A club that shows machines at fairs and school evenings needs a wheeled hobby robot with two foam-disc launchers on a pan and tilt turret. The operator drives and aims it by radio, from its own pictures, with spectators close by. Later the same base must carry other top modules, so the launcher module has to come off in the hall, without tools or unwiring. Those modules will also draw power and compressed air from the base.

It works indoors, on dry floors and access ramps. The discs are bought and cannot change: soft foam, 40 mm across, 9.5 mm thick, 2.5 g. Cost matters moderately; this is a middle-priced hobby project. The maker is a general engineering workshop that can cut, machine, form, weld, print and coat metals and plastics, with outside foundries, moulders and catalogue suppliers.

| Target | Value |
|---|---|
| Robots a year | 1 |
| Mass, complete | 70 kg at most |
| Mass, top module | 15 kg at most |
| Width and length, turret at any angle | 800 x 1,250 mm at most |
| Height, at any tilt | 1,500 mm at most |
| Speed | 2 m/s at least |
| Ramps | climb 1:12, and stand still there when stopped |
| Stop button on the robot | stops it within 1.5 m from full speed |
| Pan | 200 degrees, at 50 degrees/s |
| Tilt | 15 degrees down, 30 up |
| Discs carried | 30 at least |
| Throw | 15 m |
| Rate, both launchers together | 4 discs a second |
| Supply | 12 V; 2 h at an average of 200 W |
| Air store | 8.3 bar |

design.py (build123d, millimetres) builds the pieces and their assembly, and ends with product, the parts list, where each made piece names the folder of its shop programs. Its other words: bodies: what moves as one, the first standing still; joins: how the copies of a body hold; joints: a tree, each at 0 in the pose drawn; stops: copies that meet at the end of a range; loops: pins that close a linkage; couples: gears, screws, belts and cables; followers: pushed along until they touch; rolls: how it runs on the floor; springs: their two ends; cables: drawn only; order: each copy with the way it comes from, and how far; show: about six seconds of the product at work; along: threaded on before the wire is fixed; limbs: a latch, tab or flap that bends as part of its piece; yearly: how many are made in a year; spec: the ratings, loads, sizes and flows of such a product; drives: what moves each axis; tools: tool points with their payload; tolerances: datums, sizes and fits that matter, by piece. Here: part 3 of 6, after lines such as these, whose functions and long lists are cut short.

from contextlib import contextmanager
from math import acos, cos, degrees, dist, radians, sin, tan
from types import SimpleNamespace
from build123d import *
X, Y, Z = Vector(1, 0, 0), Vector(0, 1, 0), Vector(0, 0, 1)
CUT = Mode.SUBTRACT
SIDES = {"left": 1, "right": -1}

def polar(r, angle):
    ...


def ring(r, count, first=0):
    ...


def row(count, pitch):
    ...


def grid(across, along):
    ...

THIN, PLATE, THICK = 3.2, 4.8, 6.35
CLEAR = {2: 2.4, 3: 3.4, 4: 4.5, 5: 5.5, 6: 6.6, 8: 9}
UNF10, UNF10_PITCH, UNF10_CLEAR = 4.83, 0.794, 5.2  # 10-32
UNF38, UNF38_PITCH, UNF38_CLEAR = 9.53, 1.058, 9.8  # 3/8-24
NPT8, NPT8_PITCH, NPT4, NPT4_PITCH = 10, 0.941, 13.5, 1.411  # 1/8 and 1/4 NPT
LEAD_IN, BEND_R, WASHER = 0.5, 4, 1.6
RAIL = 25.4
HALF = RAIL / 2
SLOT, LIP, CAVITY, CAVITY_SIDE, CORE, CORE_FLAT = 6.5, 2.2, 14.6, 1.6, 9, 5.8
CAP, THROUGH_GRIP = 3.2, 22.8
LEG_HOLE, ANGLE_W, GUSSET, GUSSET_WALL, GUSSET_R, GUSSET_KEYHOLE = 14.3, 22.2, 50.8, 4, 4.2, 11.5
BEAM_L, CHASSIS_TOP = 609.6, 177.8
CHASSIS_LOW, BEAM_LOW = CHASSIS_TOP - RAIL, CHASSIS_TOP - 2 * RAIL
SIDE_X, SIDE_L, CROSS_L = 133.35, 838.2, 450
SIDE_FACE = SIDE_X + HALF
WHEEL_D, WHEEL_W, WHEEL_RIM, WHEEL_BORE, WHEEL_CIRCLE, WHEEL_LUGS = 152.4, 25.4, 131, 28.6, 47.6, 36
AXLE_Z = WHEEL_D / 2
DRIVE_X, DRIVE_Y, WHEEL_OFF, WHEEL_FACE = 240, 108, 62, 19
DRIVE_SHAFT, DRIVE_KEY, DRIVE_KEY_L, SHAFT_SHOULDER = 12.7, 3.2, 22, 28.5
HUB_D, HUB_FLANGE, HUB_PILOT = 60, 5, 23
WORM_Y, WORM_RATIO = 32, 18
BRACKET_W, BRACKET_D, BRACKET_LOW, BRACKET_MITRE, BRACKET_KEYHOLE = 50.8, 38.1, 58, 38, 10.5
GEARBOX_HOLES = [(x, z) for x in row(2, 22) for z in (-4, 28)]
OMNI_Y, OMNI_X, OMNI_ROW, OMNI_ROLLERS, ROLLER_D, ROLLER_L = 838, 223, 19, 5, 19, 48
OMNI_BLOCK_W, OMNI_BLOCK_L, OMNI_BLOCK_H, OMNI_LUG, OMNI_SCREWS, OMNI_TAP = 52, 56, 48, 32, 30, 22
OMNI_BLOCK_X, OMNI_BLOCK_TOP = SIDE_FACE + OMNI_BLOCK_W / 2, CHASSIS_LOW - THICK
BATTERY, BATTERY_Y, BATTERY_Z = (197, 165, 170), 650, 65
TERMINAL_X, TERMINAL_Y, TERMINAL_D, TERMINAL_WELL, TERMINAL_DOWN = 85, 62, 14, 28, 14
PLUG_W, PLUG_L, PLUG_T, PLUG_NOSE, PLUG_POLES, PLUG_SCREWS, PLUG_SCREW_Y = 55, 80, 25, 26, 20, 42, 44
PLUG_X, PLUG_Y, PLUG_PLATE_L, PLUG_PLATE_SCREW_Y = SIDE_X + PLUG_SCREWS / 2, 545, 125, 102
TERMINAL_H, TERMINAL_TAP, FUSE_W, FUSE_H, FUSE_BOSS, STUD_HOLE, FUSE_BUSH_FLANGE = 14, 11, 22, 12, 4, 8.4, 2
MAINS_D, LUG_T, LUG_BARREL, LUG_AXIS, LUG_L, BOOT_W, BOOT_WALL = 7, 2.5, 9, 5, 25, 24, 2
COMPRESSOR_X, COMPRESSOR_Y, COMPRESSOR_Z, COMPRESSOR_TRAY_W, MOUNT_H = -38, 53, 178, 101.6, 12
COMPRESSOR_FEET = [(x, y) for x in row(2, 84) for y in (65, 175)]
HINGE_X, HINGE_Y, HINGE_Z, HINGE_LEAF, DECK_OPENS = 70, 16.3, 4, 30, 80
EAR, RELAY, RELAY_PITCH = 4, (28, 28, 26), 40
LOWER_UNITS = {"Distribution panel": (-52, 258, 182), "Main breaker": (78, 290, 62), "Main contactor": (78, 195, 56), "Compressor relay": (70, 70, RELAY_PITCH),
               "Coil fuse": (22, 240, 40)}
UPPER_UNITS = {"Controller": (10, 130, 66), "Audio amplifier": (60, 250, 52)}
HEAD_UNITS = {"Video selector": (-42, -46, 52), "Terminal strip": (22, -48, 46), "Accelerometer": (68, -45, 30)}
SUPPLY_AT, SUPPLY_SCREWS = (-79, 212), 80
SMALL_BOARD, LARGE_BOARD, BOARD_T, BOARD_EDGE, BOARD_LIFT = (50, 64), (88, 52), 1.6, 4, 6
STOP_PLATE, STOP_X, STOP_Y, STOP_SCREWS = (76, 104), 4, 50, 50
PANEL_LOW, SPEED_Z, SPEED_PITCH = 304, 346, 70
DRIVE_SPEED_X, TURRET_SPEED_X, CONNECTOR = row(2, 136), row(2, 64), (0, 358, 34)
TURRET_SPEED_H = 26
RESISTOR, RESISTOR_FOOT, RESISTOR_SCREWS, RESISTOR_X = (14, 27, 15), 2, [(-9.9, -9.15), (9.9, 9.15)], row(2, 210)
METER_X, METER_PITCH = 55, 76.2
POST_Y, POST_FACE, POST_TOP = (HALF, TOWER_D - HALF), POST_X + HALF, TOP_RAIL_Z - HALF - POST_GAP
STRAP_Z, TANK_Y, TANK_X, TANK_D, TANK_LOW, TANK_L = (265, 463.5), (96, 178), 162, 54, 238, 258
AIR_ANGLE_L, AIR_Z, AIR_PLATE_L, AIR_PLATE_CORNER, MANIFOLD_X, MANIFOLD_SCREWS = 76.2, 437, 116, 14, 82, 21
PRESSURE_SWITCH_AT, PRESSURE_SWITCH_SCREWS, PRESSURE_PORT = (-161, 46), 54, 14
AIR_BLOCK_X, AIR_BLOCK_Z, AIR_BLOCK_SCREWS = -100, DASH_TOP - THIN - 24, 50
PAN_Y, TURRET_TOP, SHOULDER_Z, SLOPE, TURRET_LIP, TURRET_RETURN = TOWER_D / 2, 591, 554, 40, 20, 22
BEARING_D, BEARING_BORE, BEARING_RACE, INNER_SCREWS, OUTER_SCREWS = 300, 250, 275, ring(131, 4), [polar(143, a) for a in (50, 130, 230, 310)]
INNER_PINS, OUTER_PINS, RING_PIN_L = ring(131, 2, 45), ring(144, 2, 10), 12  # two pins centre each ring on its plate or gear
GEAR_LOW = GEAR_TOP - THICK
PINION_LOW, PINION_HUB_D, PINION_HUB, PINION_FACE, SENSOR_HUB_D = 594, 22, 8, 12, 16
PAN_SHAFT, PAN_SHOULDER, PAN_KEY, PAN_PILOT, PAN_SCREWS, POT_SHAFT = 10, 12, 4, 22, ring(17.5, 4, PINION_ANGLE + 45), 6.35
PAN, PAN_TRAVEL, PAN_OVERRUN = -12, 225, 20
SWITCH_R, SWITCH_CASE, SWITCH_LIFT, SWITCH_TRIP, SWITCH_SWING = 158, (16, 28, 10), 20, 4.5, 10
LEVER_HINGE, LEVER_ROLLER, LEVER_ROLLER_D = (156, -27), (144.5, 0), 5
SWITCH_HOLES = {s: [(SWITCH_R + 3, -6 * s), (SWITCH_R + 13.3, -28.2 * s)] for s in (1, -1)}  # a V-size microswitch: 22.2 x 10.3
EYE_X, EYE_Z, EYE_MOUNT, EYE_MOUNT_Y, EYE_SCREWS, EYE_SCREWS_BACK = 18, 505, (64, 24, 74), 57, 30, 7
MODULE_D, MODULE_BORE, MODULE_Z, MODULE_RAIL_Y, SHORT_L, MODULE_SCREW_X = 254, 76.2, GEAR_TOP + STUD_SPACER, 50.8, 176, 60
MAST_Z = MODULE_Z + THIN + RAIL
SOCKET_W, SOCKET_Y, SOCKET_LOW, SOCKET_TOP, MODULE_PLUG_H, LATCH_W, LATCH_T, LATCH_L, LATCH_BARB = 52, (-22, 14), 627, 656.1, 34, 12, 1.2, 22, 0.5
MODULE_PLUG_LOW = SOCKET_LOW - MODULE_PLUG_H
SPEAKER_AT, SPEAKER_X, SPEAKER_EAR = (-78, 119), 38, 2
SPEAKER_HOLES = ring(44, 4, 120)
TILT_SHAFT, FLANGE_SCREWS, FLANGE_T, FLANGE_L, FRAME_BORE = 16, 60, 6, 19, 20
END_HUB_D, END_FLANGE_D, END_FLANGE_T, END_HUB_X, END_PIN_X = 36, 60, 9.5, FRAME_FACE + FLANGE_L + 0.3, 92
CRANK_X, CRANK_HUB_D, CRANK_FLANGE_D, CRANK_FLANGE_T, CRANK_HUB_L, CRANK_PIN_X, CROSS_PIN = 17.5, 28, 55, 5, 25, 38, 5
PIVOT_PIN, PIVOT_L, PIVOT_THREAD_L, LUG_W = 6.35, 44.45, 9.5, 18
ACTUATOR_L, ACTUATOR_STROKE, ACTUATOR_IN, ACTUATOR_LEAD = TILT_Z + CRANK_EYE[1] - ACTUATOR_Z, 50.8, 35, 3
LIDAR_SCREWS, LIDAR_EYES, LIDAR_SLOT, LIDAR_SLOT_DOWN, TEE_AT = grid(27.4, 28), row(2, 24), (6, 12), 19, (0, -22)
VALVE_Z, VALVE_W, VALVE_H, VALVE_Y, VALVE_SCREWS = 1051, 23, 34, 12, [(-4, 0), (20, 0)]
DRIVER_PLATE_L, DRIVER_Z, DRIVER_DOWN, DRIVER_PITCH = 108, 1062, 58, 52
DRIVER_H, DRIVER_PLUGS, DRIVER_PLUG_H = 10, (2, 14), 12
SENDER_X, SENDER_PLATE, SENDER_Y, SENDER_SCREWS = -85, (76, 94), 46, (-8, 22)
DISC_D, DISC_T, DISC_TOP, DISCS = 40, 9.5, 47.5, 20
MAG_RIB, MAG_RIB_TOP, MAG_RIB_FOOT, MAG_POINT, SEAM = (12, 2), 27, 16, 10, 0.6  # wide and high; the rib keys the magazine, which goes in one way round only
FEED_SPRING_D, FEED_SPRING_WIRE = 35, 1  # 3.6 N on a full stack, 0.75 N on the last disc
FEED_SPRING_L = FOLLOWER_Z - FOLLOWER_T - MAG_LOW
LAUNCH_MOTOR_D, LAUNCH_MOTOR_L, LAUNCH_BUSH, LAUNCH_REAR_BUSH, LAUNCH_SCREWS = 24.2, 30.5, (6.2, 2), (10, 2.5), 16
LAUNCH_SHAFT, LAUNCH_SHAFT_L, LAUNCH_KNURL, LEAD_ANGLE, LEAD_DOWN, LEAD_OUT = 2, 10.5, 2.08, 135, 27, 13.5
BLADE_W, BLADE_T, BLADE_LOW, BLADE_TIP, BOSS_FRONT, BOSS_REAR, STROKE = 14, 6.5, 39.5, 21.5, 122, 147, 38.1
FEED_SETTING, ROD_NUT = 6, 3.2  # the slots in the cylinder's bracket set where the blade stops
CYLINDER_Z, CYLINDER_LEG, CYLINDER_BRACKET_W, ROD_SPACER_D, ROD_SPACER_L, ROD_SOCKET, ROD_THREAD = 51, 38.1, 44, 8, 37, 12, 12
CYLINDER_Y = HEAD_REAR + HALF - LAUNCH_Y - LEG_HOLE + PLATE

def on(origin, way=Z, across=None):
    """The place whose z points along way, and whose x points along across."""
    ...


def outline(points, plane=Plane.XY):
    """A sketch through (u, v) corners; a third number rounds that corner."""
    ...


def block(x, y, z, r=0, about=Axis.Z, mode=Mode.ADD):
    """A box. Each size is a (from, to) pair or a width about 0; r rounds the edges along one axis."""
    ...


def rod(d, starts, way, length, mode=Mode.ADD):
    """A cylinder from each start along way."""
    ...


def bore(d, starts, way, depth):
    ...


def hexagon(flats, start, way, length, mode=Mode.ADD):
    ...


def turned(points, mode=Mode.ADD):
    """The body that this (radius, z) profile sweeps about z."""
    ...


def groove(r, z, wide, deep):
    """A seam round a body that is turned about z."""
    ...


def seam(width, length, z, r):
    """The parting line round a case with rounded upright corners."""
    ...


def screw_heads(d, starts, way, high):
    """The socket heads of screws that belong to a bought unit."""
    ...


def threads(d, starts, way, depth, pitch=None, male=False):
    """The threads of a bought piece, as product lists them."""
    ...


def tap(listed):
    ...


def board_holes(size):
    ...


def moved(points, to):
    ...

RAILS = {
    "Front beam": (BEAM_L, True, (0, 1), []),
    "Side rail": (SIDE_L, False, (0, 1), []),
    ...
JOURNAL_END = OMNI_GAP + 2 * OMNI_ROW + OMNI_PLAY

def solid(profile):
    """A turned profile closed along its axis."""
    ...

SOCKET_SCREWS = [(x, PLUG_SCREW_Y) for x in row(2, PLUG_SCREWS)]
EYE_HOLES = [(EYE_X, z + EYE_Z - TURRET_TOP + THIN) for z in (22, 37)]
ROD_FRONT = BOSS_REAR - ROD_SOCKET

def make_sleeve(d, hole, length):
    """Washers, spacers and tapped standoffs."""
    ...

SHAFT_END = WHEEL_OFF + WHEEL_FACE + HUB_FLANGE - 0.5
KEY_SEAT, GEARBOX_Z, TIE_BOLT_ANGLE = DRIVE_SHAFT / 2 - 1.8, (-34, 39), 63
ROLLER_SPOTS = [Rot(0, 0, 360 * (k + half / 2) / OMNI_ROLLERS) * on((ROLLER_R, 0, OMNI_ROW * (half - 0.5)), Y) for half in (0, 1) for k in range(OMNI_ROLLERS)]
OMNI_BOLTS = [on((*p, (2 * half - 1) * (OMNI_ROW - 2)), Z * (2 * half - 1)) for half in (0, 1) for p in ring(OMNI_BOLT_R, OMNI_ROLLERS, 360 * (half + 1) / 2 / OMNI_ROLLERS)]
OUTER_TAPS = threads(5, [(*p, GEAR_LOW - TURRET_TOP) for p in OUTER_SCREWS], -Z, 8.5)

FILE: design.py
def make_outer_ring():
    top = GEAR_LOW - TURRET_TOP
    with BuildPart() as part:
        turned([(BEARING_D / 2, 2), (BEARING_D / 2, top), (BEARING_RACE / 2 + 0.3, top), (BEARING_RACE / 2 + 0.3, 8.08), (BEARING_RACE / 2 + 2.08, 6.3), (BEARING_RACE / 2 + 0.3, 4.52), (BEARING_RACE / 2 + 0.3, 2)])
        tap(OUTER_TAPS)
        bore(CROSS_PIN, [(*p, top) for p in OUTER_PINS], -Z, RING_PIN_L)
    return part.part


PAN_TAPS = threads(4, [(*p, 0) for p in PAN_SCREWS], -Z, 9)
PINION_Z = PINION_LOW - TURRET_TOP + THIN


def make_pan_motor():
    with BuildPart() as part:
        turned(solid([(6, -130), (6, -126), (21, -126, 2), (21, -104), (23.6, -104), (23.6, -100), (23, -100), (23, -62), (21, -62), (21, -59),
                      (22.5, -59), (22.5, -47), (22, -46.5), (22.5, -46), (22.5, -13), (22, -12.5), (22.5, -12), (22.5, 0), (11, 0), (11, 2)]))
        block(30, 5, (-133, -126))
        bore(PAN_SHOULDER + 0.03, (0, 0, -14), Z, 20)
        bore(28, (0, 0, -20), Z, 6.2)
        tap(PAN_TAPS)
    return part.part


def make_pan_motor_shaft():
    with BuildPart() as part:
        turned(solid([(13.5, -19.9), (13.5, -13.9), (PAN_SHOULDER / 2, -13.9), (PAN_SHOULDER / 2, PINION_Z), (PAN_SHAFT / 2 - 0.015, PINION_Z),
                      (PAN_SHAFT / 2 - 0.015, 27), (PAN_SHAFT / 2 - 0.5, 27.5)]))
        block((PAN_SHAFT / 2 - 2.4, PAN_SHAFT), PAN_KEY, (PINION_Z + 2, PINION_Z + 18), mode=CUT)
    return part.part


POT_THREAD = threads(UNF38, [(0, 0, 0)], Z, 5.8, 0.794, True)


def make_potentiometer():
    with BuildPart() as part:
        rod(22, (0, 0, 0), -Z, 19)
        block(6, (10, 15), (-16, -3))
        tap(POT_THREAD)
        bore(POT_SHAFT + 0.03, (0, 0, -8), Z, 16)
        bore(12, (0, 0, -12), Z, 4.2)
    return part.part


def make_potentiometer_shaft():
    with BuildPart() as part:
        turned(solid([(5.5, -11.9), (5.5, -7.9), (POT_SHAFT / 2 - 0.015, -7.9), (POT_SHAFT / 2 - 0.015, 24.5), (POT_SHAFT / 2 - 0.5, 25)]))
    return part.part


def make_limit_switch():
    """Its origin lies on the pan axis; the cam comes from -y."""
    wide, long, thick = SWITCH_CASE
    with BuildPart() as part:
        block((SWITCH_R, SWITCH_R + wide), (-3 - long, -3), thick, 1.5)
        block((SWITCH_R + wide, SWITCH_R + wide + 5), (-22, -12), 5)
        for z in (-thick / 2, thick / 2 - 2):
            block((LEVER_HINGE[0] - 2.5, SWITCH_R + 1), (LEVER_HINGE[1] - 2.5, LEVER_HINGE[1] + 2.5), (z, z + 2), 1)
        rod(1.5, (*LEVER_HINGE, -thick / 2), Z, thick)
        bore(3.1, [(*p, -thick / 2) for p in SWITCH_HOLES[1]], Z, thick)
    return part.part


def make_limit_switch_lever():
    with BuildPart() as part:
        with BuildSketch():
            SlotCenterPoint(tuple((Vector(LEVER_HINGE) + Vector(LEVER_ROLLER)) / 2)[:2], LEVER_ROLLER, 1)
        extrude(amount=2, both=True)
        rod(LEVER_ROLLER_D, (*LEVER_ROLLER, -2.4), Z, 4.8)
        rod(3, (*LEVER_HINGE, -2.9), Z, 5.8)
        bore(1.55, (*LEVER_HINGE, -2.9), Z, 5.8)
    return part.part


def make_flange_bearing():
    with BuildPart() as part:
        with BuildSketch():
            Circle(21)
            SlotCenterToCenter(FLANGE_SCREWS, 20)
        extrude(amount=FLANGE_T)
        rod(END_HUB_D, (0, 0, 0), Z, FLANGE_L)
        Hole(TILT_SHAFT / 2 + 0.01)
        with GridLocations(FLANGE_SCREWS, 0, 2, 1):
            Hole(CLEAR[6] / 2)
    return part.part


NUT_Z = 135


def make_actuator_case():
    with BuildPart() as part:
        block(LUG_W, 18, (-9, 24), 8.9, Axis.X)
        block(40, (-57, 20), (15, 47), 14)
        rod(29, (0, 0, 47), Z, 163)
        rod(38, (0, -37, 47), Z, 100)
        rod(12, (0, -37, 147), Z, 3)
        bore(PIVOT_PIN + 0.05, (-LUG_W / 2, 0, 0), X, LUG_W)
        bore(24.2, (0, 0, NUT_Z - ACTUATOR_IN), Z, ACTUATOR_STROKE + 12)
        bore(18.1, (0, 0, NUT_Z), Z, 100)
        bore(10.06, (0, 0, 20), Z, 100)
        bore(33, (0, 0, 26), Z, 8.2)
    return part.part


def make_actuator_collar():
    with BuildPart() as part:
        turned([(9.05, 210), (15, 210), (15, 219), (14, 220), (9.05, 220)])
    return part.part


def make_actuator_rod():
    with BuildPart() as part:
        turned([(5.1, NUT_Z), (12, NUT_Z), (12, NUT_Z + 12), (9, NUT_Z + 12), (9, ACTUATOR_L + 8), (8, ACTUATOR_L + 9), (0, ACTUATOR_L + 9), (0, ACTUATOR_L - 20), (7, ACTUATOR_L - 20), (7, NUT_Z + 12), (5.1, NUT_Z + 12)])
        bore(PIVOT_PIN + 0.05, (-LUG_W, 0, ACTUATOR_L), X, 2 * LUG_W)
    return part.part


def make_lead_screw():
    with BuildPart() as part:
        turned(solid([(5, 20.2), (5, 26.1), (16, 26.1), (16, 34.1), (5, 34.1), (5, 175)]))
    return part.part


LAUNCH_TAPS = threads(2, [(0, y, 0) for y in row(2, LAUNCH_SCREWS)], -Z, 3.5)


def make_launch_motor():
    r, low, (bush, bush_l), (rear, rear_l) = LAUNCH_MOTOR_D / 2, -LAUNCH_MOTOR_L, LAUNCH_BUSH, LAUNCH_REAR_BUSH
    with BuildPart() as part:
        turned(solid([(rear / 2, low - rear_l), (rear / 2, low), (r, low, 0.5), (r, 0, 0.8), (bush / 2, 0), (bush / 2, bush_l)]))
        rod(5, (0, 0, -LEAD_DOWN), polar(1, LEAD_ANGLE), LEAD_OUT)
        bore(LAUNCH_SHAFT + 0.03, (0, 0, low - 1), Z, LAUNCH_MOTOR_L + 1 + bush_l)
        bore(17, (0, 0, -24), Z, 18.2)
        tap(LAUNCH_TAPS)
    return part.part


def make_launch_rotor():
    """The shaft's end has a straight knurl, which stands proud of it."""
    r, knurl, tip = LAUNCH_SHAFT / 2, LAUNCH_KNURL / 2, LAUNCH_SHAFT_L
    with BuildPart() as part:
        turned(solid([(r, -LAUNCH_MOTOR_L - 0.8), (r, -23.9), (8.2, -23.9), (8.2, -5.9), (r, -5.9), (r, tip - 7), (knurl, tip - 6.8), (knurl, tip - 0.5), (r - 0.2, tip)]))
        with Locations((0, 0, tip - 3)), PolarLocations(knurl, 10):
            Box(0.2, 0.2, 7, rotation=(0, 0, 45), mode=CUT)
    return part.part


# ==== Bought pieces: air
NOSE_THREAD = threads(UNF38, [(0, 0, 0)], Z, 11, UNF38_PITCH, True)
CYLINDER_L = 78
PORT_TAP, PORT_THREAD = (threads(UNF10, [(0, 0, -CYLINDER_L)], Z, deep, UNF10_PITCH, male) for deep, male in ((5.5, False), (4, True)))
ROD_TIP = CYLINDER_Y - ROD_FRONT - ROD_SPACER_L + ROD_THREAD
PISTON_THREAD = threads(UNF10, [(0, 0, ROD_TIP - ROD_THREAD - ROD_NUT - 1)], Z, ROD_THREAD + ROD_NUT + 1, UNF10_PITCH, True)


def make_air_cylinder():
    with BuildPart() as part:
        rod(12.7, (0, 0, 0), -Z, CYLINDER_L)
        tap(NOSE_THREAD + PORT_TAP)
        bore(11.1, (0, 0, -70), Z, STROKE + 6)
        bore(UNF10 + 0.06, (0, 0, -40), Z, 60)
        bore(3, (0, 0, -CYLINDER_L), Z, 8)
    return part.part


def make_piston_rod():
    with BuildPart() as part:
        turned(solid([(5.52, -70), (5.52, -64), (UNF10 / 2, -64), (UNF10 / 2, ROD_TIP - 0.5), (UNF10 / 2 - 0.5, ROD_TIP)]))
    return part.part


def make_cylinder_elbow():
    """Its needle, set and locked at the back, throttles the air going in."""
    with BuildPart() as part:
        rod(11, (0, 0, -CYLINDER_L), -Z, 14)
        rod(11, (0, 0, -CYLINDER_L - 8), Y, 20)
        hexagon(7, (0, 0, -CYLINDER_L - 14), -Z, 2)
        rod(3, (0, 0, -CYLINDER_L - 16), -Z, 3)
        rod(7, (0, 0, -CYLINDER_L - 19), -Z, 4)
        tap(PORT_THREAD)
        bore(2.5, (0, 0, 4 - CYLINDER_L), -Z, 13)
        bore(3, (0, 0, -CYLINDER_L - 8), Y, 20)
    return part.part


COMPRESSOR_DOWN = BEAM_LOW + MOUNT_H - COMPRESSOR_Z


def make_compressor():
    """Its origin lies on the crankshaft, at the front cover."""
    with BuildPart() as part:
        block(52, (14, 68), (90, 102), 12)
        fillet(part.edges().group_by(Axis.Z)[-1], 5)
        block(60, (10, 72), (78, 92), 9)
        rod(70, (0, 8, 0), Y, 70)
        rod(78, (0, 70, 0), Y, 8)
        rod(74, (0, 78, 0), Y, 110)
        rod(76, (0, 176, 0), Y, 12)
        rod(66, (0, 188, 0), Y, 12)
        for x, z in ring(39, 2, 40) + ring(39, 2, 140):
            rod(10, (x, 62, z), Y, 16)
            screw_heads(7, [(x, 62, z)], -Y, 3)
            rod(4, (0.9 * x, 14, 0.9 * z), Y, 45)
        block(56, (12, 70), (18, 40), 5)
        with BuildSketch(Plane.XY.offset(40)):
            with Locations((0, 41)):
                with GridLocations(6.5, 0, 7, 1):
                    Rectangle(2.4, 58)
                with GridLocations(0, 6.5, 1, 7):
                    Rectangle(56, 2.4)
                Rectangle(44, 46)
        extrude(amount=38)
        block(30, (4, 24), (78, 106), 8, Axis.Y)
        ties = moved(grid(46, 48), (0, 41))
        rod(11, [(*p, 40) for p in ties], Z, 58)
        screw_heads(8, [(*p, 98) for p in ties], Z, 4)
        hexagon(16, (0, 66, 89), Y, 22)
        rod(16, (0, 88, 89), Y, 34)
        rod(22, [(0, 103 + y, 89) for y in row(6, 5)], Y, 2)
        for _, y in COMPRESSOR_FEET[:2]:
            block(100, (y - 10, y + 10), (COMPRESSOR_DOWN, COMPRESSOR_DOWN + 3), 4)
            block(36, (y - 10, y + 10), (COMPRESSOR_DOWN, -25))
        bore(60, (0, 8, 0), Y, 6)
        bore(CLEAR[5], [(*p, COMPRESSOR_DOWN) for p in COMPRESSOR_FEET], Z, 3)
    return part.part


def make_compressor_cover():
    with BuildPart() as part:
        rod(68, (0, 8, 0), -Y, 10)
        fillet(part.edges().sort_by(Axis.Y)[0], 4)
        rod(60, (0, 8, 0), Y, 6)
    return part.part


def make_air_tank():
    r = TANK_D / 2
    with BuildPart() as part:
        turned([(0, -12), (9, -12), (9, 0), (r, 6, 12), (r, TANK_L - 6, 12), (9, TANK_L), (9, TANK_L + 12), (0, TANK_L + 12)])
        turned([(0, 5), (r - 3, 10, 9), (r - 3, TANK_L - 10, 9), (2, TANK_L - 5), (2, TANK_L + 12), (0, TANK_L + 12)], CUT)
        for z in (17, TANK_L - 17):
            groove(r, z, 1, SEAM)
        bore(4, (0, 0, -12), Z, 20)
    return part.part


CLIP_TAPS = threads(5, [(POST_FACE - TANK_X, 0, 0)], -X, 6.5)


def make_tank_clip():
    with BuildPart() as part:
        rod(TANK_D + 8, (0, 0, -9), Z, 18)
        block((0, POST_FACE - TANK_X), 30, 18, 2)
        Hole(TANK_D / 2)
        tap(CLIP_TAPS)
    return part.part


MANIFOLD_TAPS = [*threads(4, [(x, 0, 7) for x in row(2, MANIFOLD_SCREWS)], Y, 9), *threads(NPT4, [(0, 14, -34)], Z, 10, NPT4_PITCH), *threads(NPT8, [(0, 14, 38)], -Z, 8, NPT8_PITCH)]
NPT4_MALE, NPT8_MALE = threads(NPT4, [(0, 0, 0)], -Z, 9, NPT4_PITCH, True), threads(NPT8, [(0, 0, 0)], -Z, 7, NPT8_PITCH, True)


def make_manifold():
    with BuildPart() as part:
        block(32, (0, 28), (-34, 38), 2)
        rod(12, (0, 28, 22), Y, 12)
        bore(5, (0, 14, -34), Z, 72)
        bore(4, (0, 14, 22), Y, 26)
        tap(MANIFOLD_TAPS)
    return part.part


def make_quick_coupler():
    with BuildPart() as part:
        grooves = [(12.5 - deep, z + dz) for z in (12, 28, 32, 36) for deep, dz in ((0, -1), (0.8, 0), (0, 1))]
        turned(solid([(9, 0), (9, 6), (12.5, 8), *grooves, (12.5, 42), (11, 46), (7, 46), (7, 76), (5, 76), (5, 90), (7, 104), (7, 126), (5, 128)]))
        hexagon(17, (0, 0, 54), Z, 16)
        hexagon(16, (0, 0, 88), Z, 16)
        tap(NPT4_MALE)
        Hole(2.5)
    return part.part


def make_brass_fitting(d, length):
    """The relief valve and the silencers."""
    with BuildPart() as part:
        hexagon(13, (0, 0, 0), Z, 6)
        turned(solid([(d / 2, 6), (d / 2, length - 1), (d / 2 - 1, length)]))
        tap(NPT8_MALE)
        bore(4, (0, 0, -7), Z, length)
    return part.part


def make_tube_fitting(elbow):
    with BuildPart() as part:
        hexagon(12, (0, 0, 0), Z, 5)
        rod(11, (0, 0, 5), Z, 13)
        tap(NPT8_MALE)
        if elbow:
            rod(11, (0, 0, 12), X, 16)
            bore(4, (0, 0, 12), X, 16)
        bore(4, (0, 0, -7), Z, 20 if elbow else 25)
    return part.part


def make_tube_tee():
    with BuildPart() as part:
        block(12, (-14, 7), (0, 14), 2)
        rod(12, (-18, -10, 7), X, 36)
        rod(12, (0, -10, 7), -Y, 18)
        bore(4, (-18, -10, 7), X, 36)
        bore(4, (0, -10, 7), -Y, 18)
        bore(CLEAR[3], (0, 0, 0), Z, 14)
    return part.part


AIR_BLOCK_TAPS = threads(4, [(x, 0, 0) for x in row(2, AIR_BLOCK_SCREWS)], Y, 9)


def make_air_block():
    with BuildPart() as part:
        block(90, (0, 20), 20, 2, Axis.X)
        rod(12, [(x, 10, -10) for x in row(4, 23)], -Z, 3)
        rod(12, (0, 20, 0), Y, 3)
        tap(AIR_BLOCK_TAPS)
    return part.part


def make_vent_valve():
    with BuildPart() as part:
        block((0, 22.8), (-72, 12), 22, 2, Axis.Y)
        rod(8, [(0, y, 0) for y in (-32, -54)], -X, 1.5)
        bore(CLEAR[6], (0, 0, 0), X, 22.8)
        rod(6, (11, -72, 0), -Y, 10)
    return part.part


def make_vent_lever():
    with BuildPart() as part:
        rod(12, (11, -72, 0), -Y, 12)
        block((3, 19), (-96, -84), (-4, 32), 5, Axis.Y)
        bore(6, (11, -72, 0), -Y, 10)
    return part.part


PRESSURE_TAPS = threads(4, [(0, y, 0) for y in row(2, PRESSURE_SWITCH_SCREWS)], Z, 9)


def make_pressure_switch():
    with BuildPart() as part:
        block(38, 74, (0, 32), 2)
        block(28, (-8, 30), (31, 32), mode=CUT)
        screw_heads(7, [(x, -24, 32) for x in row(2, 20)], Z, 3)
        screw_heads(5, [(x, -37, z + 16) for x, z in grid(26, 20)], -Y, 2)
        hexagon(12, (0, -37, 16), -Y, 4)
        rod(12, (0, 0, 0), -Z, 16)
        tap(PRESSURE_TAPS)
    return part.part


def panel_thread(d):
    return threads(d, [(0, 0, 0)], Z, THIN + 5, 1.5 if d > 10 else 0.75, True)


def make_regulator():
    with BuildPart() as part:
        block(36, 36, (-40, 0), 6)
        rod(12, (-28, 0, -24), X, 56)
        tap(panel_thread(20))
        turned(solid([(9.5, THIN + 5), (9.5, THIN + 13), (8, THIN + 15)]))
    return part.part


GAUGE_THREAD = threads(40, [(0, 0, 0)], -Z, 12, 1.5, True)


def make_gauge():
    with BuildPart() as part:
        turned([(0, -34), (6, -34), (6, -22), (20, -22), (20, 0), (24, 0), (24, 3), (21, 5), (20, 5), (20, 3), (0, 3)])
        block(1.5, (-4, 16), (3, 3.6))
    return part.part


def make_toggle_switch():
    with BuildPart() as part:
        block(13, 8, (-12, 0))
        tap(panel_thread(6))
        rod(3, (0, 0, THIN + 5), Z, 10)
    return part.part


VALVE_TAPS = [*threads(NPT8, [(0, y, VALVE_H / 2) for y in (7, 24)], -Z, 8, NPT8_PITCH), *threads(NPT8, [(0, 12, -VALVE_H / 2)], Z, 8, NPT8_PITCH)]


def make_air_valve():
    with BuildPart() as part:
        block(VALVE_W, (-30, 33), VALVE_H, 1.5, Axis.Y)
        bore(CLEAR[4], [(-VALVE_W / 2, *p) for p in VALVE_SCREWS], X, VALVE_W)
        tap(VALVE_TAPS)
    return part.part


def make_valve_coil():
    with BuildPart() as part:
        block(VALVE_W + 4, (-54, -30), 24, 2, Axis.Y)
        rod(18, (0, -54, 0), -Y, 5)
        bore(3, [(x, -55, z) for x, z in ring(9.7, 8)], -Y, 4)
        bore(7, (0, -58, 0), -Y, 1)
    return part.part


def make_valve_plug():
    with BuildPart() as part:
        block((VALVE_W / 2 + 2, 52), 20, 19, 2, Axis.X)
        rod(10, (40, 10, 0), Y, 8)
        block((33, 33 + SEAM), (-10, SEAM - 10), 19, mode=CUT)
        bore(3, (26, -10, 0), Y, 1)
        screw_heads(6, [(52, 0, 0)], X, 2)
    return part.part


# ==== Bought pieces: electrics
def make_battery():
    w, length, h = BATTERY
    with BuildPart() as part:
        block(w, length, (0, h - 16), 5)
    return part.part


POST_TAPS = threads(6, [(x, TERMINAL_Y, BATTERY[2] - TERMINAL_DOWN + TERMINAL_H) for x in row(2, 2 * TERMINAL_X)], -Z, TERMINAL_TAP)


def make_battery_lid():
    w, length, h = BATTERY
    with BuildPart() as part:
        block(w, length, (h - 16, h), 5)
        for s in (1, -1):
            block((s * (w / 2 - TERMINAL_WELL), s * w / 2), (TERMINAL_Y - TERMINAL_WELL / 2, length / 2), (h - TERMINAL_DOWN, h), mode=CUT)
            rod(TERMINAL_D, (s * TERMINAL_X, TERMINAL_Y, h - TERMINAL_DOWN), Z, TERMINAL_H)
            block((s * (w / 2 - TERMINAL_WELL), s * w / 2), (-length / 2, -length / 6), (h - 5, h), mode=CUT)
        tap(POST_TAPS)
    return part.part


def make_terminal_fuse():
    with BuildPart() as part:
        block(FUSE_W, FUSE_W, (0, FUSE_H), 3)
        rod(TERMINAL_D, (0, 0, FUSE_H), Z, FUSE_BOSS)
        Hole(STUD_HOLE / 2)
    return part.part


def make_fuse_bush():
    """It hangs from its flange, through the lug and the fuse, and ends short of the post."""
    r, length = STUD_HOLE / 2 - 0.1, LUG_T + FUSE_BOSS + FUSE_H - 1.5
    with BuildPart() as part:
        turned(solid([(r - 0.3, -length), (r, 0.3 - length), (r, 0), (TERMINAL_D / 2, 0), (TERMINAL_D / 2, FUSE_BUSH_FLANGE)]))
        Hole(6.2 / 2)
    return part.part


def make_cable_lug(hole):
    """Its barrel points along x."""
    barrel = TERMINAL_D / 2 + 4
    with BuildPart() as part:
        rod(TERMINAL_D, (0, 0, 0), Z, LUG_T)
        block((0, barrel + 2), LUG_BARREL - 2, (0.5, LUG_T))
        rod(LUG_BARREL, (barrel, 0, LUG_AXIS), X, LUG_L - barrel)
        Hole(hole / 2)
    return part.part


def make_terminal_boot(grip, stack):
    """It grips the post or the fuse's boss, and has room for the stack of lug, washer and bolt head; its hood lies along x."""
    top, hood, slit = grip + stack + 1, grip + LUG_AXIS + LUG_BARREL / 2 + 0.3, LUG_BARREL + 0.6
    with BuildPart() as part:
        block(BOOT_W, BOOT_W, (0, top + BOOT_WALL), 5)
        fillet(part.edges().group_by(Axis.Z)[-1], BOOT_WALL)
        block((0, LUG_L), slit + 2 * BOOT_WALL, (grip + 0.5, hood + BOOT_WALL), 1.5, Axis.X)
        bore(TERMINAL_D - 0.6, (0, 0, 0), Z, grip)
        bore(TERMINAL_D + 1, (0, 0, grip), Z, top - grip)
        block((0, LUG_L), slit, (0, hood), mode=CUT)
    return part.part


BOLT_STACK = LUG_T + WASHER + 4


def make_battery_socket():
    """Its origin lies under its mouth."""
    with BuildPart() as part:
        block(PLUG_W, (0, PLUG_L), (0, PLUG_T), 3, Axis.Y)
        block(PLUG_W - 6, (0, PLUG_NOSE + 0.5), (3, PLUG_T - 3), 2, Axis.Y, CUT)
        bore(CLEAR[6], [(*p, 0) for p in SOCKET_SCREWS], Z, PLUG_T)
    return part.part


def make_battery_plug():
    with BuildPart() as part:
        block(PLUG_W, (PLUG_NOSE - PLUG_L, 0), (0, PLUG_T), 3, Axis.Y)
        block(PLUG_W - 6.2, (0, PLUG_NOSE), (3.1, PLUG_T - 3.1), 2, Axis.Y)
        bore(CLEAR[6], [(x, PLUG_NOSE - y, 0) for x, y in SOCKET_SCREWS], Z, PLUG_T)
        for y in row(4, 6):
            block(PLUG_W - 10, (y - PLUG_L / 2 - 1, y - PLUG_L / 2 + 1), (PLUG_T, PLUG_T + 1))
    return part.part


def eared(width, length, high, pitch, r=3):
    """A case with a screw ear at each end."""
    block(width, length, (0, high), r)
    block(12, pitch + 10, (0, EAR), 3)
    bore(CLEAR[3], [(0, y, 0) for y in row(2, pitch)], Z, EAR)


def make_distribution_panel():
    with BuildPart() as part:
        eared(120, 170, 20, LOWER_UNITS["Distribution panel"][2])
        for s in (1, -1):
            for y in row(8, 16):
                block((s * 14, s * 36), (y - 3, y + 3), (20, 33))
            block((s * 42, s * 58), 128, (20, 28), 1)
        rod(8, [(x, 75, 20) for x in row(2, 50)], Z, 12)
    return part.part


def make_main_breaker():
    with BuildPart() as part:
        eared(48, 50, 22, LOWER_UNITS["Main breaker"][2])
        rod(7, [(-12, y, 22) for y in row(2, 30)], Z, 14)
        block((4, 20), 28, (22, 32), 2)
    return part.part


def make_main_contactor():
    with BuildPart() as part:
        eared(42, 44, 28, LOWER_UNITS["Main contactor"][2], 18)
        rod(7, [(0, y, 28) for y in row(2, 24)], Z, 9)
    return part.part


def make_relay():
    with BuildPart() as part:
        eared(*RELAY, RELAY_PITCH, 2)
    return part.part


def make_brake_resistor():
    """It lies along y, with a tag at each end."""
    wide, long, high = RESISTOR
    with BuildPart() as part:
        block(wide, long, (0, high), 2, Axis.Y)
        for x in row(3, 3.5):
            block((x - 0.6, x + 0.6), long, (high - 2, high), mode=CUT)
        for x, y in RESISTOR_SCREWS:
            block((0, x * 1.35), (y - 4, y + 4), (0, RESISTOR_FOOT), 1)
        rod(2, (0, -long / 2 - 10, high / 2), Y, long + 20)
        bore(3.2, [(*p, 0) for p in RESISTOR_SCREWS], Z, RESISTOR_FOOT)
    return part.part


def make_coil_fuse():
    with BuildPart() as part:
        eared(14, 28, 16, LOWER_UNITS["Coil fuse"][2], 2)
        block(5, 19, (16, 22))
    return part.part


def make_controller():
    with BuildPart() as part:
        eared(56, 54, 22, UPPER_UNITS["Controller"][2], 6)
        for x in row(3, 16):
            block((x - 4, x + 4), 40, (22, 27))
    return part.part


def make_audio_amplifier():
    with BuildPart() as part:
        eared(50, 40, 18, UPPER_UNITS["Audio amplifier"][2])
    return part.part


def make_speed_controller():
    with BuildPart() as part:
        eared(56, 58, 22, SPEED_PITCH)
        extrude(outline([(-26, 22), (26, 22), (16, 42, 2), (-16, 42, 2)], Plane.YZ), amount=25, both=True)
        for s in (1, -1):
            block(34, (s * 18, s * 29), (22, 42), mode=CUT)
            for y in row(5, 5.5):
                block((s * 22, s * 25), (y - 1.2, y + 1.2), (25, 38), mode=CUT)
        block(44, (-4, 12), (41.5, 42), mode=CUT)
        bore(5, (0, -9.5, 42), -Z, 2)
        screw_heads(8, [(x, y, 22) for x, y in grid(20, 48)], Z, 4)
    return part.part


def make_turret_controller():
    with BuildPart() as part:
        eared(56, 58, TURRET_SPEED_H, SPEED_PITCH)
        for x in row(9, 5):
            block((x - 1.2, x + 1.2), 14, (TURRET_SPEED_H - 8, TURRET_SPEED_H), mode=CUT)
    return part.part


def make_module_connector():
    with BuildPart() as part:
        eared(48, 22, 24, CONNECTOR[2], 1.5)
    return part.part


def make_module_socket():
    front, rear = SOCKET_Y
    with BuildPart() as part:
        block(SOCKET_W, SOCKET_Y, (SOCKET_LOW, SOCKET_TOP), 3)
        block(SOCKET_W - 8, (-MODULE_RAIL_Y - 11, front), (MAST_Z, SOCKET_TOP))
        extrude(outline(plug_nose(0.2), Plane.XY.offset(SOCKET_LOW)), amount=10, mode=CUT)
        for y in SOCKET_Y:
            block(LATCH_W + 1, (y - LATCH_BARB - 0.1, y + LATCH_BARB + 0.1), (SOCKET_LOW + 5, SOCKET_LOW + 9), mode=CUT)
        bore(CLEAR[6], [(x, -MODULE_RAIL_Y, MAST_Z) for x in row(2, RAIL)], Z, PLATE)
    return part.part


def plug_nose(play):
    """One corner is cut off, so that the plug goes in one way round only."""
    x, front, rear = SOCKET_W / 2 - 4 + play, SOCKET_Y[0] + 4 - play, SOCKET_Y[1] - 4 + play
    return [(-x, front), (x, front), (x, rear - 8), (x - 8, rear), (-x, rear)]


def make_module_plug():
    root, hook = SOCKET_LOW + 5 - LATCH_L, SOCKET_LOW + 5
    with BuildPart() as part:
        block(SOCKET_W, (SOCKET_Y[0] + 1, SOCKET_Y[1] - 1), (MODULE_PLUG_LOW, SOCKET_LOW), 3)
        extrude(outline(plug_nose(0), Plane.XY.offset(SOCKET_LOW)), amount=9)
        for y, s in zip(SOCKET_Y, (-1, 1)):
            latch = [(-1, root - 4), (0.1 + LATCH_T, root - 4), (0.1 + LATCH_T, hook + 3.5), (0.3, hook + 3.5), (-LATCH_BARB, hook + 1), (-LATCH_BARB, hook), (0.1, hook), (0.1, root), (-1, root)]
            extrude(outline([(y + s * out, z) for out, z in latch], Plane.YZ), amount=LATCH_W / 2, both=True)
    return part.part


def make_terminal_strip():
    with BuildPart() as part:
        eared(22, 36, 14, HEAD_UNITS["Terminal strip"][2], 1)
        rod(4, [(x, y, 14) for x in row(2, 12) for y in row(4, 8)], Z, 1.5)
    return part.part


def make_video_selector():
    with BuildPart() as part:
        eared(70, 40, 16, HEAD_UNITS["Video selector"][2])
    return part.part


def make_accelerometer():
    with BuildPart() as part:
        eared(20, 20, 8, HEAD_UNITS["Accelerometer"][2], 1)
    return part.part


SUPPLY_TAPS = threads(4, [(0, y, 0) for y in row(2, SUPPLY_SCREWS)], Z, 8)


def make_servo_supply():
    with BuildPart() as part:
        block(70, 98, (0, 30), 2)
        fillet(part.edges().group_by(Axis.Z)[-1], 1)
        seam(70, 98, 20, 2)
        block(52, 62, (29.7, 30), mode=CUT)
        bore(6.5, [(*p, 30) for p in grid(60, 88)], -Z, 2)
        screw_heads(5.5, [(*p, 28) for p in grid(60, 88)], Z, 1.8)
        tap(SUPPLY_TAPS)
    return part.part


def make_meter():
    with BuildPart() as part:
        block(62, 36, (0, 20), 2)
        block(METER_PITCH + 14, 16, (0, PLATE), 3)
        block(48, 20, (19, 20), mode=CUT)
        bore(CLEAR[6], [(x, 0, 0) for x in row(2, METER_PITCH)], Z, PLATE)
    return part.part


STOP_TAPS = threads(4, [(0, y, 0) for y in row(2, STOP_SCREWS)], Z, 9)


def make_stop_box():
    with BuildPart() as part:
        block(64, 72, (0, 64), 4)
        fillet(part.edges().group_by(Axis.Z)[-1], 2)
        bore(6, [(*p, 64) for p in grid(48, 56)], -Z, 3)
        bore(5, (-32, 0, 42), X, 1.5)
        tap(STOP_TAPS)
    return part.part


def make_stop_collar():
    with BuildPart() as part:
        turned(solid([(15, 64), (15, 66), (14, 67), (14, 76)]))
    return part.part


def make_stop_button():
    with BuildPart() as part:
        turned([(0, 76), (15.5, 76), (16, 96), (18.5, 98), (18.5, 109, 5), (0, 110)])
    return part.part


def make_hinge_leaf(fixed):
    """The two leaves of a friction hinge, about the x axis."""
    with BuildPart() as part:
        if fixed:
            block(44, (-HINGE_Y - 9, -4.3), (-HINGE_Z, THIN - HINGE_Z))
            for s in (1, -1):
                rod(8, (s * 10, 0, 0), X * s, 12)
                block((s * 10, s * 22), (-5, 0), (-HINGE_Z, THIN - HINGE_Z))
            rod(4, (-10, 0, 0), X, 20)
            bore(CLEAR[6], [(x, -HINGE_Y, -HINGE_Z) for x in row(2, RAIL)], Z, THIN)
        else:
            block(44, (4.3, HINGE_LEAF - HINGE_Y + 7), (-HINGE_Z, 0))
            rod(8, (-9.8, 0, 0), X, 19.6)
            block(19.6, (0, 5), (-HINGE_Z, 0))
            bore(4, (-10, 0, 0), X, 20)
            bore(CLEAR[4], [(x, HINGE_LEAF - HINGE_Y, -HINGE_Z) for x in row(2, RAIL)], Z, HINGE_Z)
    return part.part


EYE_TAPS = threads(4, [(0, 0, z + TURRET_TOP - THIN - EYE_Z) for _, z in EYE_HOLES], -Y, 8)

def make_tower_camera():
    with BuildPart() as part:
        extrude(outline([(-18, 0), (18, 0), (18, 47, 17), (-18, 47, 17)], Plane.XZ), amount=38)
        extrude(outline([(-38, 0), (-38, 16), (-6, 30), (0, 30), (0, 0)], Plane.YZ), amount=19.5, both=True)
        block(40, (-39, -37.4), (15.5, 16.3), mode=CUT)
        with BuildSketch(Plane.XZ.offset(38)):
            with Locations((0, 24)):
                Circle(14)
                Circle(14 - SEAM, mode=CUT)
        extrude(amount=-0.4, mode=CUT)
        bore(8, (0, -38, 26), Y, 2)
        tap(EYE_TAPS)
    return part.part


def make_tower_camera_lens():
    with BuildPart() as part:
        rod(8, (0, -38, 26), Y, 2)
    return part.part


CAMERA_TAPS = threads(6, [(0, 0, 0)], -Z, 9)


def make_aiming_camera():
    with BuildPart() as part:
        block(32, (-22, 30), (-37, -5), 4, Axis.Y)
        block(18, 24, (-5, 0), 2)
        rod(14, (0, 30, -14), Y, 16)
        bore(8, (-7, 39, -14), X, 14)
        tap(CAMERA_TAPS)
    return part.part


def make_video_adaptor():
    with BuildPart() as part:
        turned(solid([(4, -5), (4, 7.5), (7, 7.5), (7, 16), (5, 17), (5, 26), (4, 26), (4, 34)]))
        with Locations((0, 0, 12)), PolarLocations(7, 24):
            Box(0.6, 0.6, 6, rotation=(0, 0, 45), mode=CUT)
    return part.part


def make_video_plug():
    with BuildPart() as part:
        turned([(4, 26), (5.5, 26), (5.5, 42), (2.5, 56), (0, 56), (0, 34), (4, 34)])
        for z in (45, 48, 51):
            groove(5.5, z, 1, (z - 42) * 3 / 14 + SEAM)
    return part.part


def make_camera_lens():
    with BuildPart() as part:
        for d, y, length in ((30, -22, 10), (33, -32, 8), (28, -40, 6), (25, -46, 7)):
            rod(d, (0, y, -21), -Y, length)
        block(24, (-46, -26), (-50, -30), 3, Axis.Y)
        bore(1.5, [(x, -32, z - 21) for x, z in ring(16.7, 24)[:13]], -Y, 8)
        rod(4, (0, -27, -21), X + Z, 20)
        bore(19, (0, -53, -21), Y, 3)
        bore(9, (0, -53, -21), Y, 5)
    return part.part


def make_range_sensor():
    with BuildPart() as part:
        block(44, 18, (0, 7), 3)
        for x in row(2, 27.4):
            block((x - 4, x + 4), 35, (0, EAR), 3)
        rod(19, [(x, 0, 0) for x in LIDAR_EYES], Z, 20)
        bore(15, [(x, 0, 18) for x in LIDAR_EYES], Z, 2)
        bore(CLEAR[3], [(*p, 0) for p in LIDAR_SCREWS], Z, EAR)
    return part.part


def make_range_lens():
    with BuildPart() as part:
        turned([(0, 18), (7.5, 18), (7.5, 18.6), (4, 19.6, 8), (0, 19.6)])
    return part.part


SENDER_TAPS = threads(4, [(0, y, 0) for y in SENDER_SCREWS], Z, 8)


def make_transmitter():
    with BuildPart() as part:
        block(60, (-36, 36), (0, 60), 9, Axis.Y)
        fillet(part.edges().group_by(Axis.Y)[-1], 3)
        bore(20, (-30, 4, 34), X, 0.5)
        screw_heads(5, [(30, -26, z) for z in (16, 44)], X, 1.5)
        tap(SENDER_TAPS)
    return part.part


def make_transmitter_face():
    with BuildPart() as part:
        block(58, (-39, -36), (1, 59), 8, Axis.Y)
        fillet(part.edges().group_by(Axis.Y)[0], 2)
        block(50, (-39, -38.5), (5, 55), 4, Axis.Y, CUT)
    return part.part


def make_antenna():
    with BuildPart() as part:
        turned([(0, 0), (4.5, 0), (4.5, 28), (2.5, 40), (2, 90, 1.5), (0, 90)])
    return part.part


def make_launch_driver():
    with BuildPart() as part:
        block(32, DRIVER_PITCH + 8, (EAR - BOARD_T, EAR))
        rod(6, [(0, y, 0) for y in row(2, DRIVER_PITCH)], Z, EAR)
        for y in (-12, *DRIVER_PLUGS):
            block(16, (y - 4, y + 4), (EAR, DRIVER_H))
        bore(CLEAR[3], [(0, y, 0) for y in row(2, DRIVER_PITCH)], Z, EAR)
    return part.part


def make_driver_plug():
    with BuildPart() as part:
        block(12, 6, (0, DRIVER_PLUG_H), 1)
        block(4, (0, 4), (2, DRIVER_PLUG_H - 2))
    return part.part


def make_speaker():
    with BuildPart() as part:
        turned([(0, 0), (24, 0), (24, 3), (25, 3), (25, 11), (24, 11), (24, 14), (14, 14), (33, 36), (35, 36), (35, SPEAKER_X), (39, SPEAKER_X), (39, SPEAKER_X + SPEAKER_EAR), (33, SPEAKER_X + SPEAKER_EAR), (12, 22), (0, 25)])
        for k in range(4):
            extrude(outline([(19, 12), (22, 12), (38.4, SPEAKER_X + 1), (35.6, SPEAKER_X + 1)], Plane.XZ.rotated((0, 0, 30 + 90 * k))), amount=5, both=True)
        rod(13, [(*p, SPEAKER_X) for p in SPEAKER_HOLES], Z, SPEAKER_EAR)
        bore(CLEAR[4], [(*p, SPEAKER_X) for p in SPEAKER_HOLES], Z, SPEAKER_EAR)
    return part.part


def make_feed_spring():
    return make_sleeve(FEED_SPRING_D, FEED_SPRING_D - 2 * FEED_SPRING_WIRE, FEED_SPRING_L)


def make_foam_disc():
    with BuildPart() as part:
        turned([(0, DISC_T), (DISC_D / 2, DISC_T, 3), (DISC_D / 2, 0), (DISC_D / 2 - 4, 0), (DISC_D / 2 - 6, DISC_T - 3), (0, DISC_T - 3)])
    return part.part


# ==== The build, step by step. Each call places a copy, and adds it to its body and to the order of assembly
spots, bodies, joins, order, slid_in = {}, {"frame": []}, [], [], {}
bench = SimpleNamespace(body="frame", frame=Location(), steps=order, clear=10)
TURRET = Pos(0, PAN_Y, 0) * Rot(0, 0, PAN)


def point(at, frame):
    return [round(v, 3) for v in (frame * Pos(Vector(at))).position]


def heading(way, frame=None):
    return [round(v, 6) for v in Vector(way).normalized().rotate(Axis.Z, (frame or bench.frame).orientation.Z)]


@contextmanager
def working(**changes):
    """Changes the body, the frame, the list of steps or the screws' approach for a while."""
    before = dict(vars(bench))
    vars(bench).update(changes)
    yield
    vars(bench).update(before)


def lay(piece, at, body=None):
    spots.setdefault(piece, []).append(bench.frame * at)
    name = f"{piece}-{len(spots[piece])}"
    bodies.setdefault(body or bench.body, []).append(name)
    return name


def step(names, way, travel):
    bench.steps.append({"put": names, "from": heading(way), "travel": travel} if bench.steps else {"put": names})
    return names


def put(piece, at, way=Z, travel=60, body=None):
    """One copy, or one at each place of a list, that comes from this way."""
    names = step([lay(piece, a, body) for a in (at if isinstance(at, list) else [at])], way, travel)
    return names if isinstance(at, list) else names[0]


def by_way_of(*moves):
    """The last step takes this path, from its place outward."""
    bench.steps[-1] = {"put": bench.steps[-1]["put"], "path": [[round(v * m.length, 3) for v in heading(m)] for m in moves]}


@contextmanager
def aside(group, way, travel):
    """What is put inside is built aside, and then comes from this way as one."""
    steps = []
    with working(steps=steps):
        yield
    first = not bench.steps
    bench.steps.append({"group": group, "steps": steps})
    bench.steps.append({"put": ["@" + group]} if first else {"put": ["@" + group], "from": heading(way), "travel": travel})


def rail(piece, start, way, comes, travel=60):
    """A rail; the T-nuts that later steps ask of it are slid in first."""
    name = lay(piece, on(start, way))
    slid_in[name] = []
    with aside(f"{name} with its nuts", comes, travel):
        step([name], way, 0)
        step(slid_in[name], way, RAILS[piece][0] + 10)
    return name


def screws(kind, d, length, seats, out):
    """Screws whose heads bear at the seats and look along out."""
    return put(f"{kind} M{d}x{length}", [on(s, out) for s in seats], out, length + bench.clear)


def tapping_screws(length, seats, out):
    put(f"Tapping screw {length}", [on(s, out) for s in seats], out, length + bench.clear)


def nuts(piece, seats, out):
    return put(piece, [on(s, out) for s in seats], out, 20)


def washered(length, seats, out, washer="Panel washer"):
    """M6 screws whose washers spread the load on a plastic panel."""
    nuts(washer, seats, out)
    screws("Button screw", 6, length, [Vector(s) + out * WASHER for s in seats], out)


def slot(name, middles, out, along, count, grip, kind="Button screw", washer=None):
    """T-nuts with count holes in the rail's slot, each about a middle on its face, and their screws through a grip."""
    middles = [Vector(m) for m in (middles if isinstance(middles, list) else [middles])]
    slid_in[name] += [lay(("T-nut", "Double T-nut", "Triple T-nut")[count - 1], on(m - out * LIP, out, along)) for m in middles]
    length = max(n for n in (10, 12, 14, 16, 30) if n - grip - WASHER * bool(washer) < HALF - CORE / 2 - 0.5)
    seats = [m + along * u + out * grip for m in middles for u in row(count, RAIL)]
    washered(length, seats, out, washer) if washer else screws(kind, 6, length, seats, out)


def corner(piece, at, foot, leg, under_foot, beside_leg, crossing=()):
    """An angle or gusset in the corner between two rails; a crossing rail runs along the corner."""
    at, count = Vector(at), 2 if piece == "Gusset" else 1
    put(piece, on(at, foot.cross(leg), foot), foot + leg, 10 + bench.clear)
    for name, along, out, hole in ((beside_leg, leg, foot, HALF), (under_foot, foot, leg, LEG_HOLE)):
        if name:
            slot(name, at + along * (hole if count == 1 else LEG_HOLE + HALF), out, along if name not in crossing else along.cross(out), count, PLATE)


def joining_plate(at, out, along, across, long_rail, short_rail):
    """A five-hole plate, with its corner hole and two more on the long rail."""
    at = Vector(at)
    put("Joining plate", on(at, out, along if out.cross(along).dot(across) > 0 else across), out, 15)
    slot(long_rail, at + along * RAIL, out, along, 3, PLATE)
    if short_rail:
        slot(short_rail, at + across * 1.5 * RAIL, out, across, 2, PLATE)


def end_cap(at, out, count=1):
    put(("End cap", "Double end cap")[count - 1], on(at, out), out, 15)
    screws("Button screw", 6, 16, [Vector(at) + out * CAP + Z * z for z in row(count, RAIL)], out)


def push_in_caps(name, start):
    for x, out in ((0, -X), (SHORT_L, X)):
        joins.append([put("Push-in cap", on(Vector(start) + X * x, out), out, 15), name, "press"])


def on_face(face, points, lift=0):
    return [(face * Pos(*p, lift)).position for p in points]


def screwed_on(piece, face, x, y, pitch):
    """A unit with two ears, on a tapped panel."""
    out = face.z_axis.direction
    put(piece, face * Pos(x, y, 0), out, 45)
    screws("Button screw", 3, 10, on_face(face, [(x, y + v) for v in row(2, pitch)], EAR), out)


def board_on(piece, face, at, size):
    out, holes = face.z_axis.direction, moved(board_holes(size), at)
    nuts("Board spacer", on_face(face, holes), out)
    put(piece, face * Pos(*at, BOARD_LIFT), out, 30)
    screws("Button screw", 3, 14, on_face(face, holes, BOARD_LIFT + BOARD_T), out)


def build_drive(beam, side, s):
    axle = Vector(s * DRIVE_X, DRIVE_Y, AXLE_Z)
    put("Motor bracket", Pos(axle.X, RAIL, AXLE_Z), Y)
    slot(beam, [(axle.X, RAIL, BEAM_LOW + z) for z in (HALF, RAIL + HALF)], Y, X, 2, THIN, "Cap screw")
    step([lay(piece, Pos(axle)) for piece in ("Gearbox", "Drive motor can", "Drive motor cap")]
         + [lay("Drive shaft", Pos(axle), f"{side} wheels"), lay("Armature", Pos(axle + Y * WORM_Y), f"{side} armature")], Y, 80)
    put("Gearbox bolt, thread lock", [on((axle.X + x, RAIL + BRACKET_D - THIN, AXLE_Z + z), -Y) for x, z in GEARBOX_HOLES], -Y, BRACKET_D + 15)
    with working(body=f"{side} wheels"):
        for out in (X * s, X * -s):
            wheel = on(axle + out * WHEEL_OFF, out, Z)
            put("Wheel spacer", on(axle + out * SHAFT_SHOULDER, out), out, 70)
            put("Wheel key", on(axle + out * (SHAFT_END - 2 - DRIVE_KEY_L) + Z * KEY_SEAT, out, Z), Z, 15)
            with aside(f"wheel {len(spots['Wheel key'])}", out, 60):
                step([lay("Wheel core", wheel), lay("Wheel tread", wheel)], out, 0)
                put("Wheel hub", wheel * Pos(0, 0, WHEEL_FACE), out, 40)
                screws("Hex bolt", 5, 20, on_face(wheel, ring(WHEEL_CIRCLE / 2, 6), WHEEL_FACE + HUB_FLANGE), out)
            end = axle + out * (WHEEL_OFF + WHEEL_FACE + HUB_FLANGE)
            nuts("Axle washer", [end], out)
            put("Axle screw, thread lock", on(end + out * WASHER, out), out, 20)


OMNI_WHEELS = {s: on((s * OMNI_X, OMNI_Y, AXLE_Z), X * s, -Z) for s in (1, -1)}


def build_omni_wheels(sides):
    with aside("rear axle", -Z, 40):
        put("Omni plate", Pos(0, OMNI_Y, OMNI_BLOCK_TOP))
        for side, s in SIDES.items():
            out = X * s
            inner = Vector(s * SIDE_FACE, OMNI_Y, AXLE_Z)
            outer, wheel = inner + out * OMNI_BLOCK_W, OMNI_WHEELS[s]
            put("Omni block", on(inner, out, Y * s), -Z)
            screws("Button screw", 6, 25, [(s * OMNI_BLOCK_X, OMNI_Y + y, CHASSIS_LOW) for y in row(2, OMNI_SCREWS)], Z)
            put("Omni axle", on(outer, out), out, 80)
            nuts("Washer M10", [inner], -out)
            nuts("Lock nut M10", [inner - out * 2], -out)
            with working(body=f"{side} omni"), aside(f"{side} omni wheel", out, 70):
                hub, *_ = step([lay("Omni wheel", wheel)] + [lay("Omni bolt", wheel * spot) for spot in OMNI_BOLTS]
                               + [lay("Omni roller", wheel * spot, f"{side} roller {k}") for k, spot in enumerate(ROLLER_SPOTS, 1)], out, 0)
                for way in (out, -out):
                    joins.append([put("Omni bush", on(wheel.position + way * OMNI_ROW, way), way, 25), hub, "press"])
            nuts("Washer M10", [outer + out * JOURNAL_END], out)
            nuts("Lock nut M10", [outer + out * (JOURNAL_END + 2)], out)
    for s, name in sides.items():
        slot(name, (s * SIDE_X, OMNI_Y, CHASSIS_LOW), -Z, Y, 2, THICK)


BATTERY_PLUG = Pos(PLUG_X, PLUG_Y, CHASSIS_TOP + THICK)
PLUS_POST, MINUS_POST = (Vector(x, BATTERY_Y + TERMINAL_Y, BATTERY_Z + BATTERY[2] - TERMINAL_DOWN + TERMINAL_H) for x in row(2, 2 * TERMINAL_X))
PLUS_LUG, MINUS_LUG = Pos(PLUS_POST + Z * (FUSE_H + FUSE_BOSS)), on(MINUS_POST, Z, -Y)


def build_terminals():
    fuse = put("Terminal fuse", Pos(PLUS_POST), Z, 20)
    put("Plus lug", PLUS_LUG, Z, 20)
    put("Fuse bush", PLUS_LUG * Pos(0, 0, LUG_T), Z, 25)
    put("Minus lug", MINUS_LUG, Z, 20)
    for seat, length in ((PLUS_LUG.position + Z * (LUG_T + FUSE_BUSH_FLANGE), 30), (MINUS_POST + Z * LUG_T, 12)):
        nuts("Washer M6", [seat], Z)
        screws("Hex bolt", 6, length, [seat + Z * WASHER], Z)
    joins.append([put("Plus boot", PLUS_LUG * Pos(0, 0, -FUSE_BOSS), Z, 20), fuse, "press"])
    joins.append([put("Minus boot", MINUS_LUG * Pos(0, 0, -TERMINAL_H), Z, 30), "Battery lid-1", "press"])
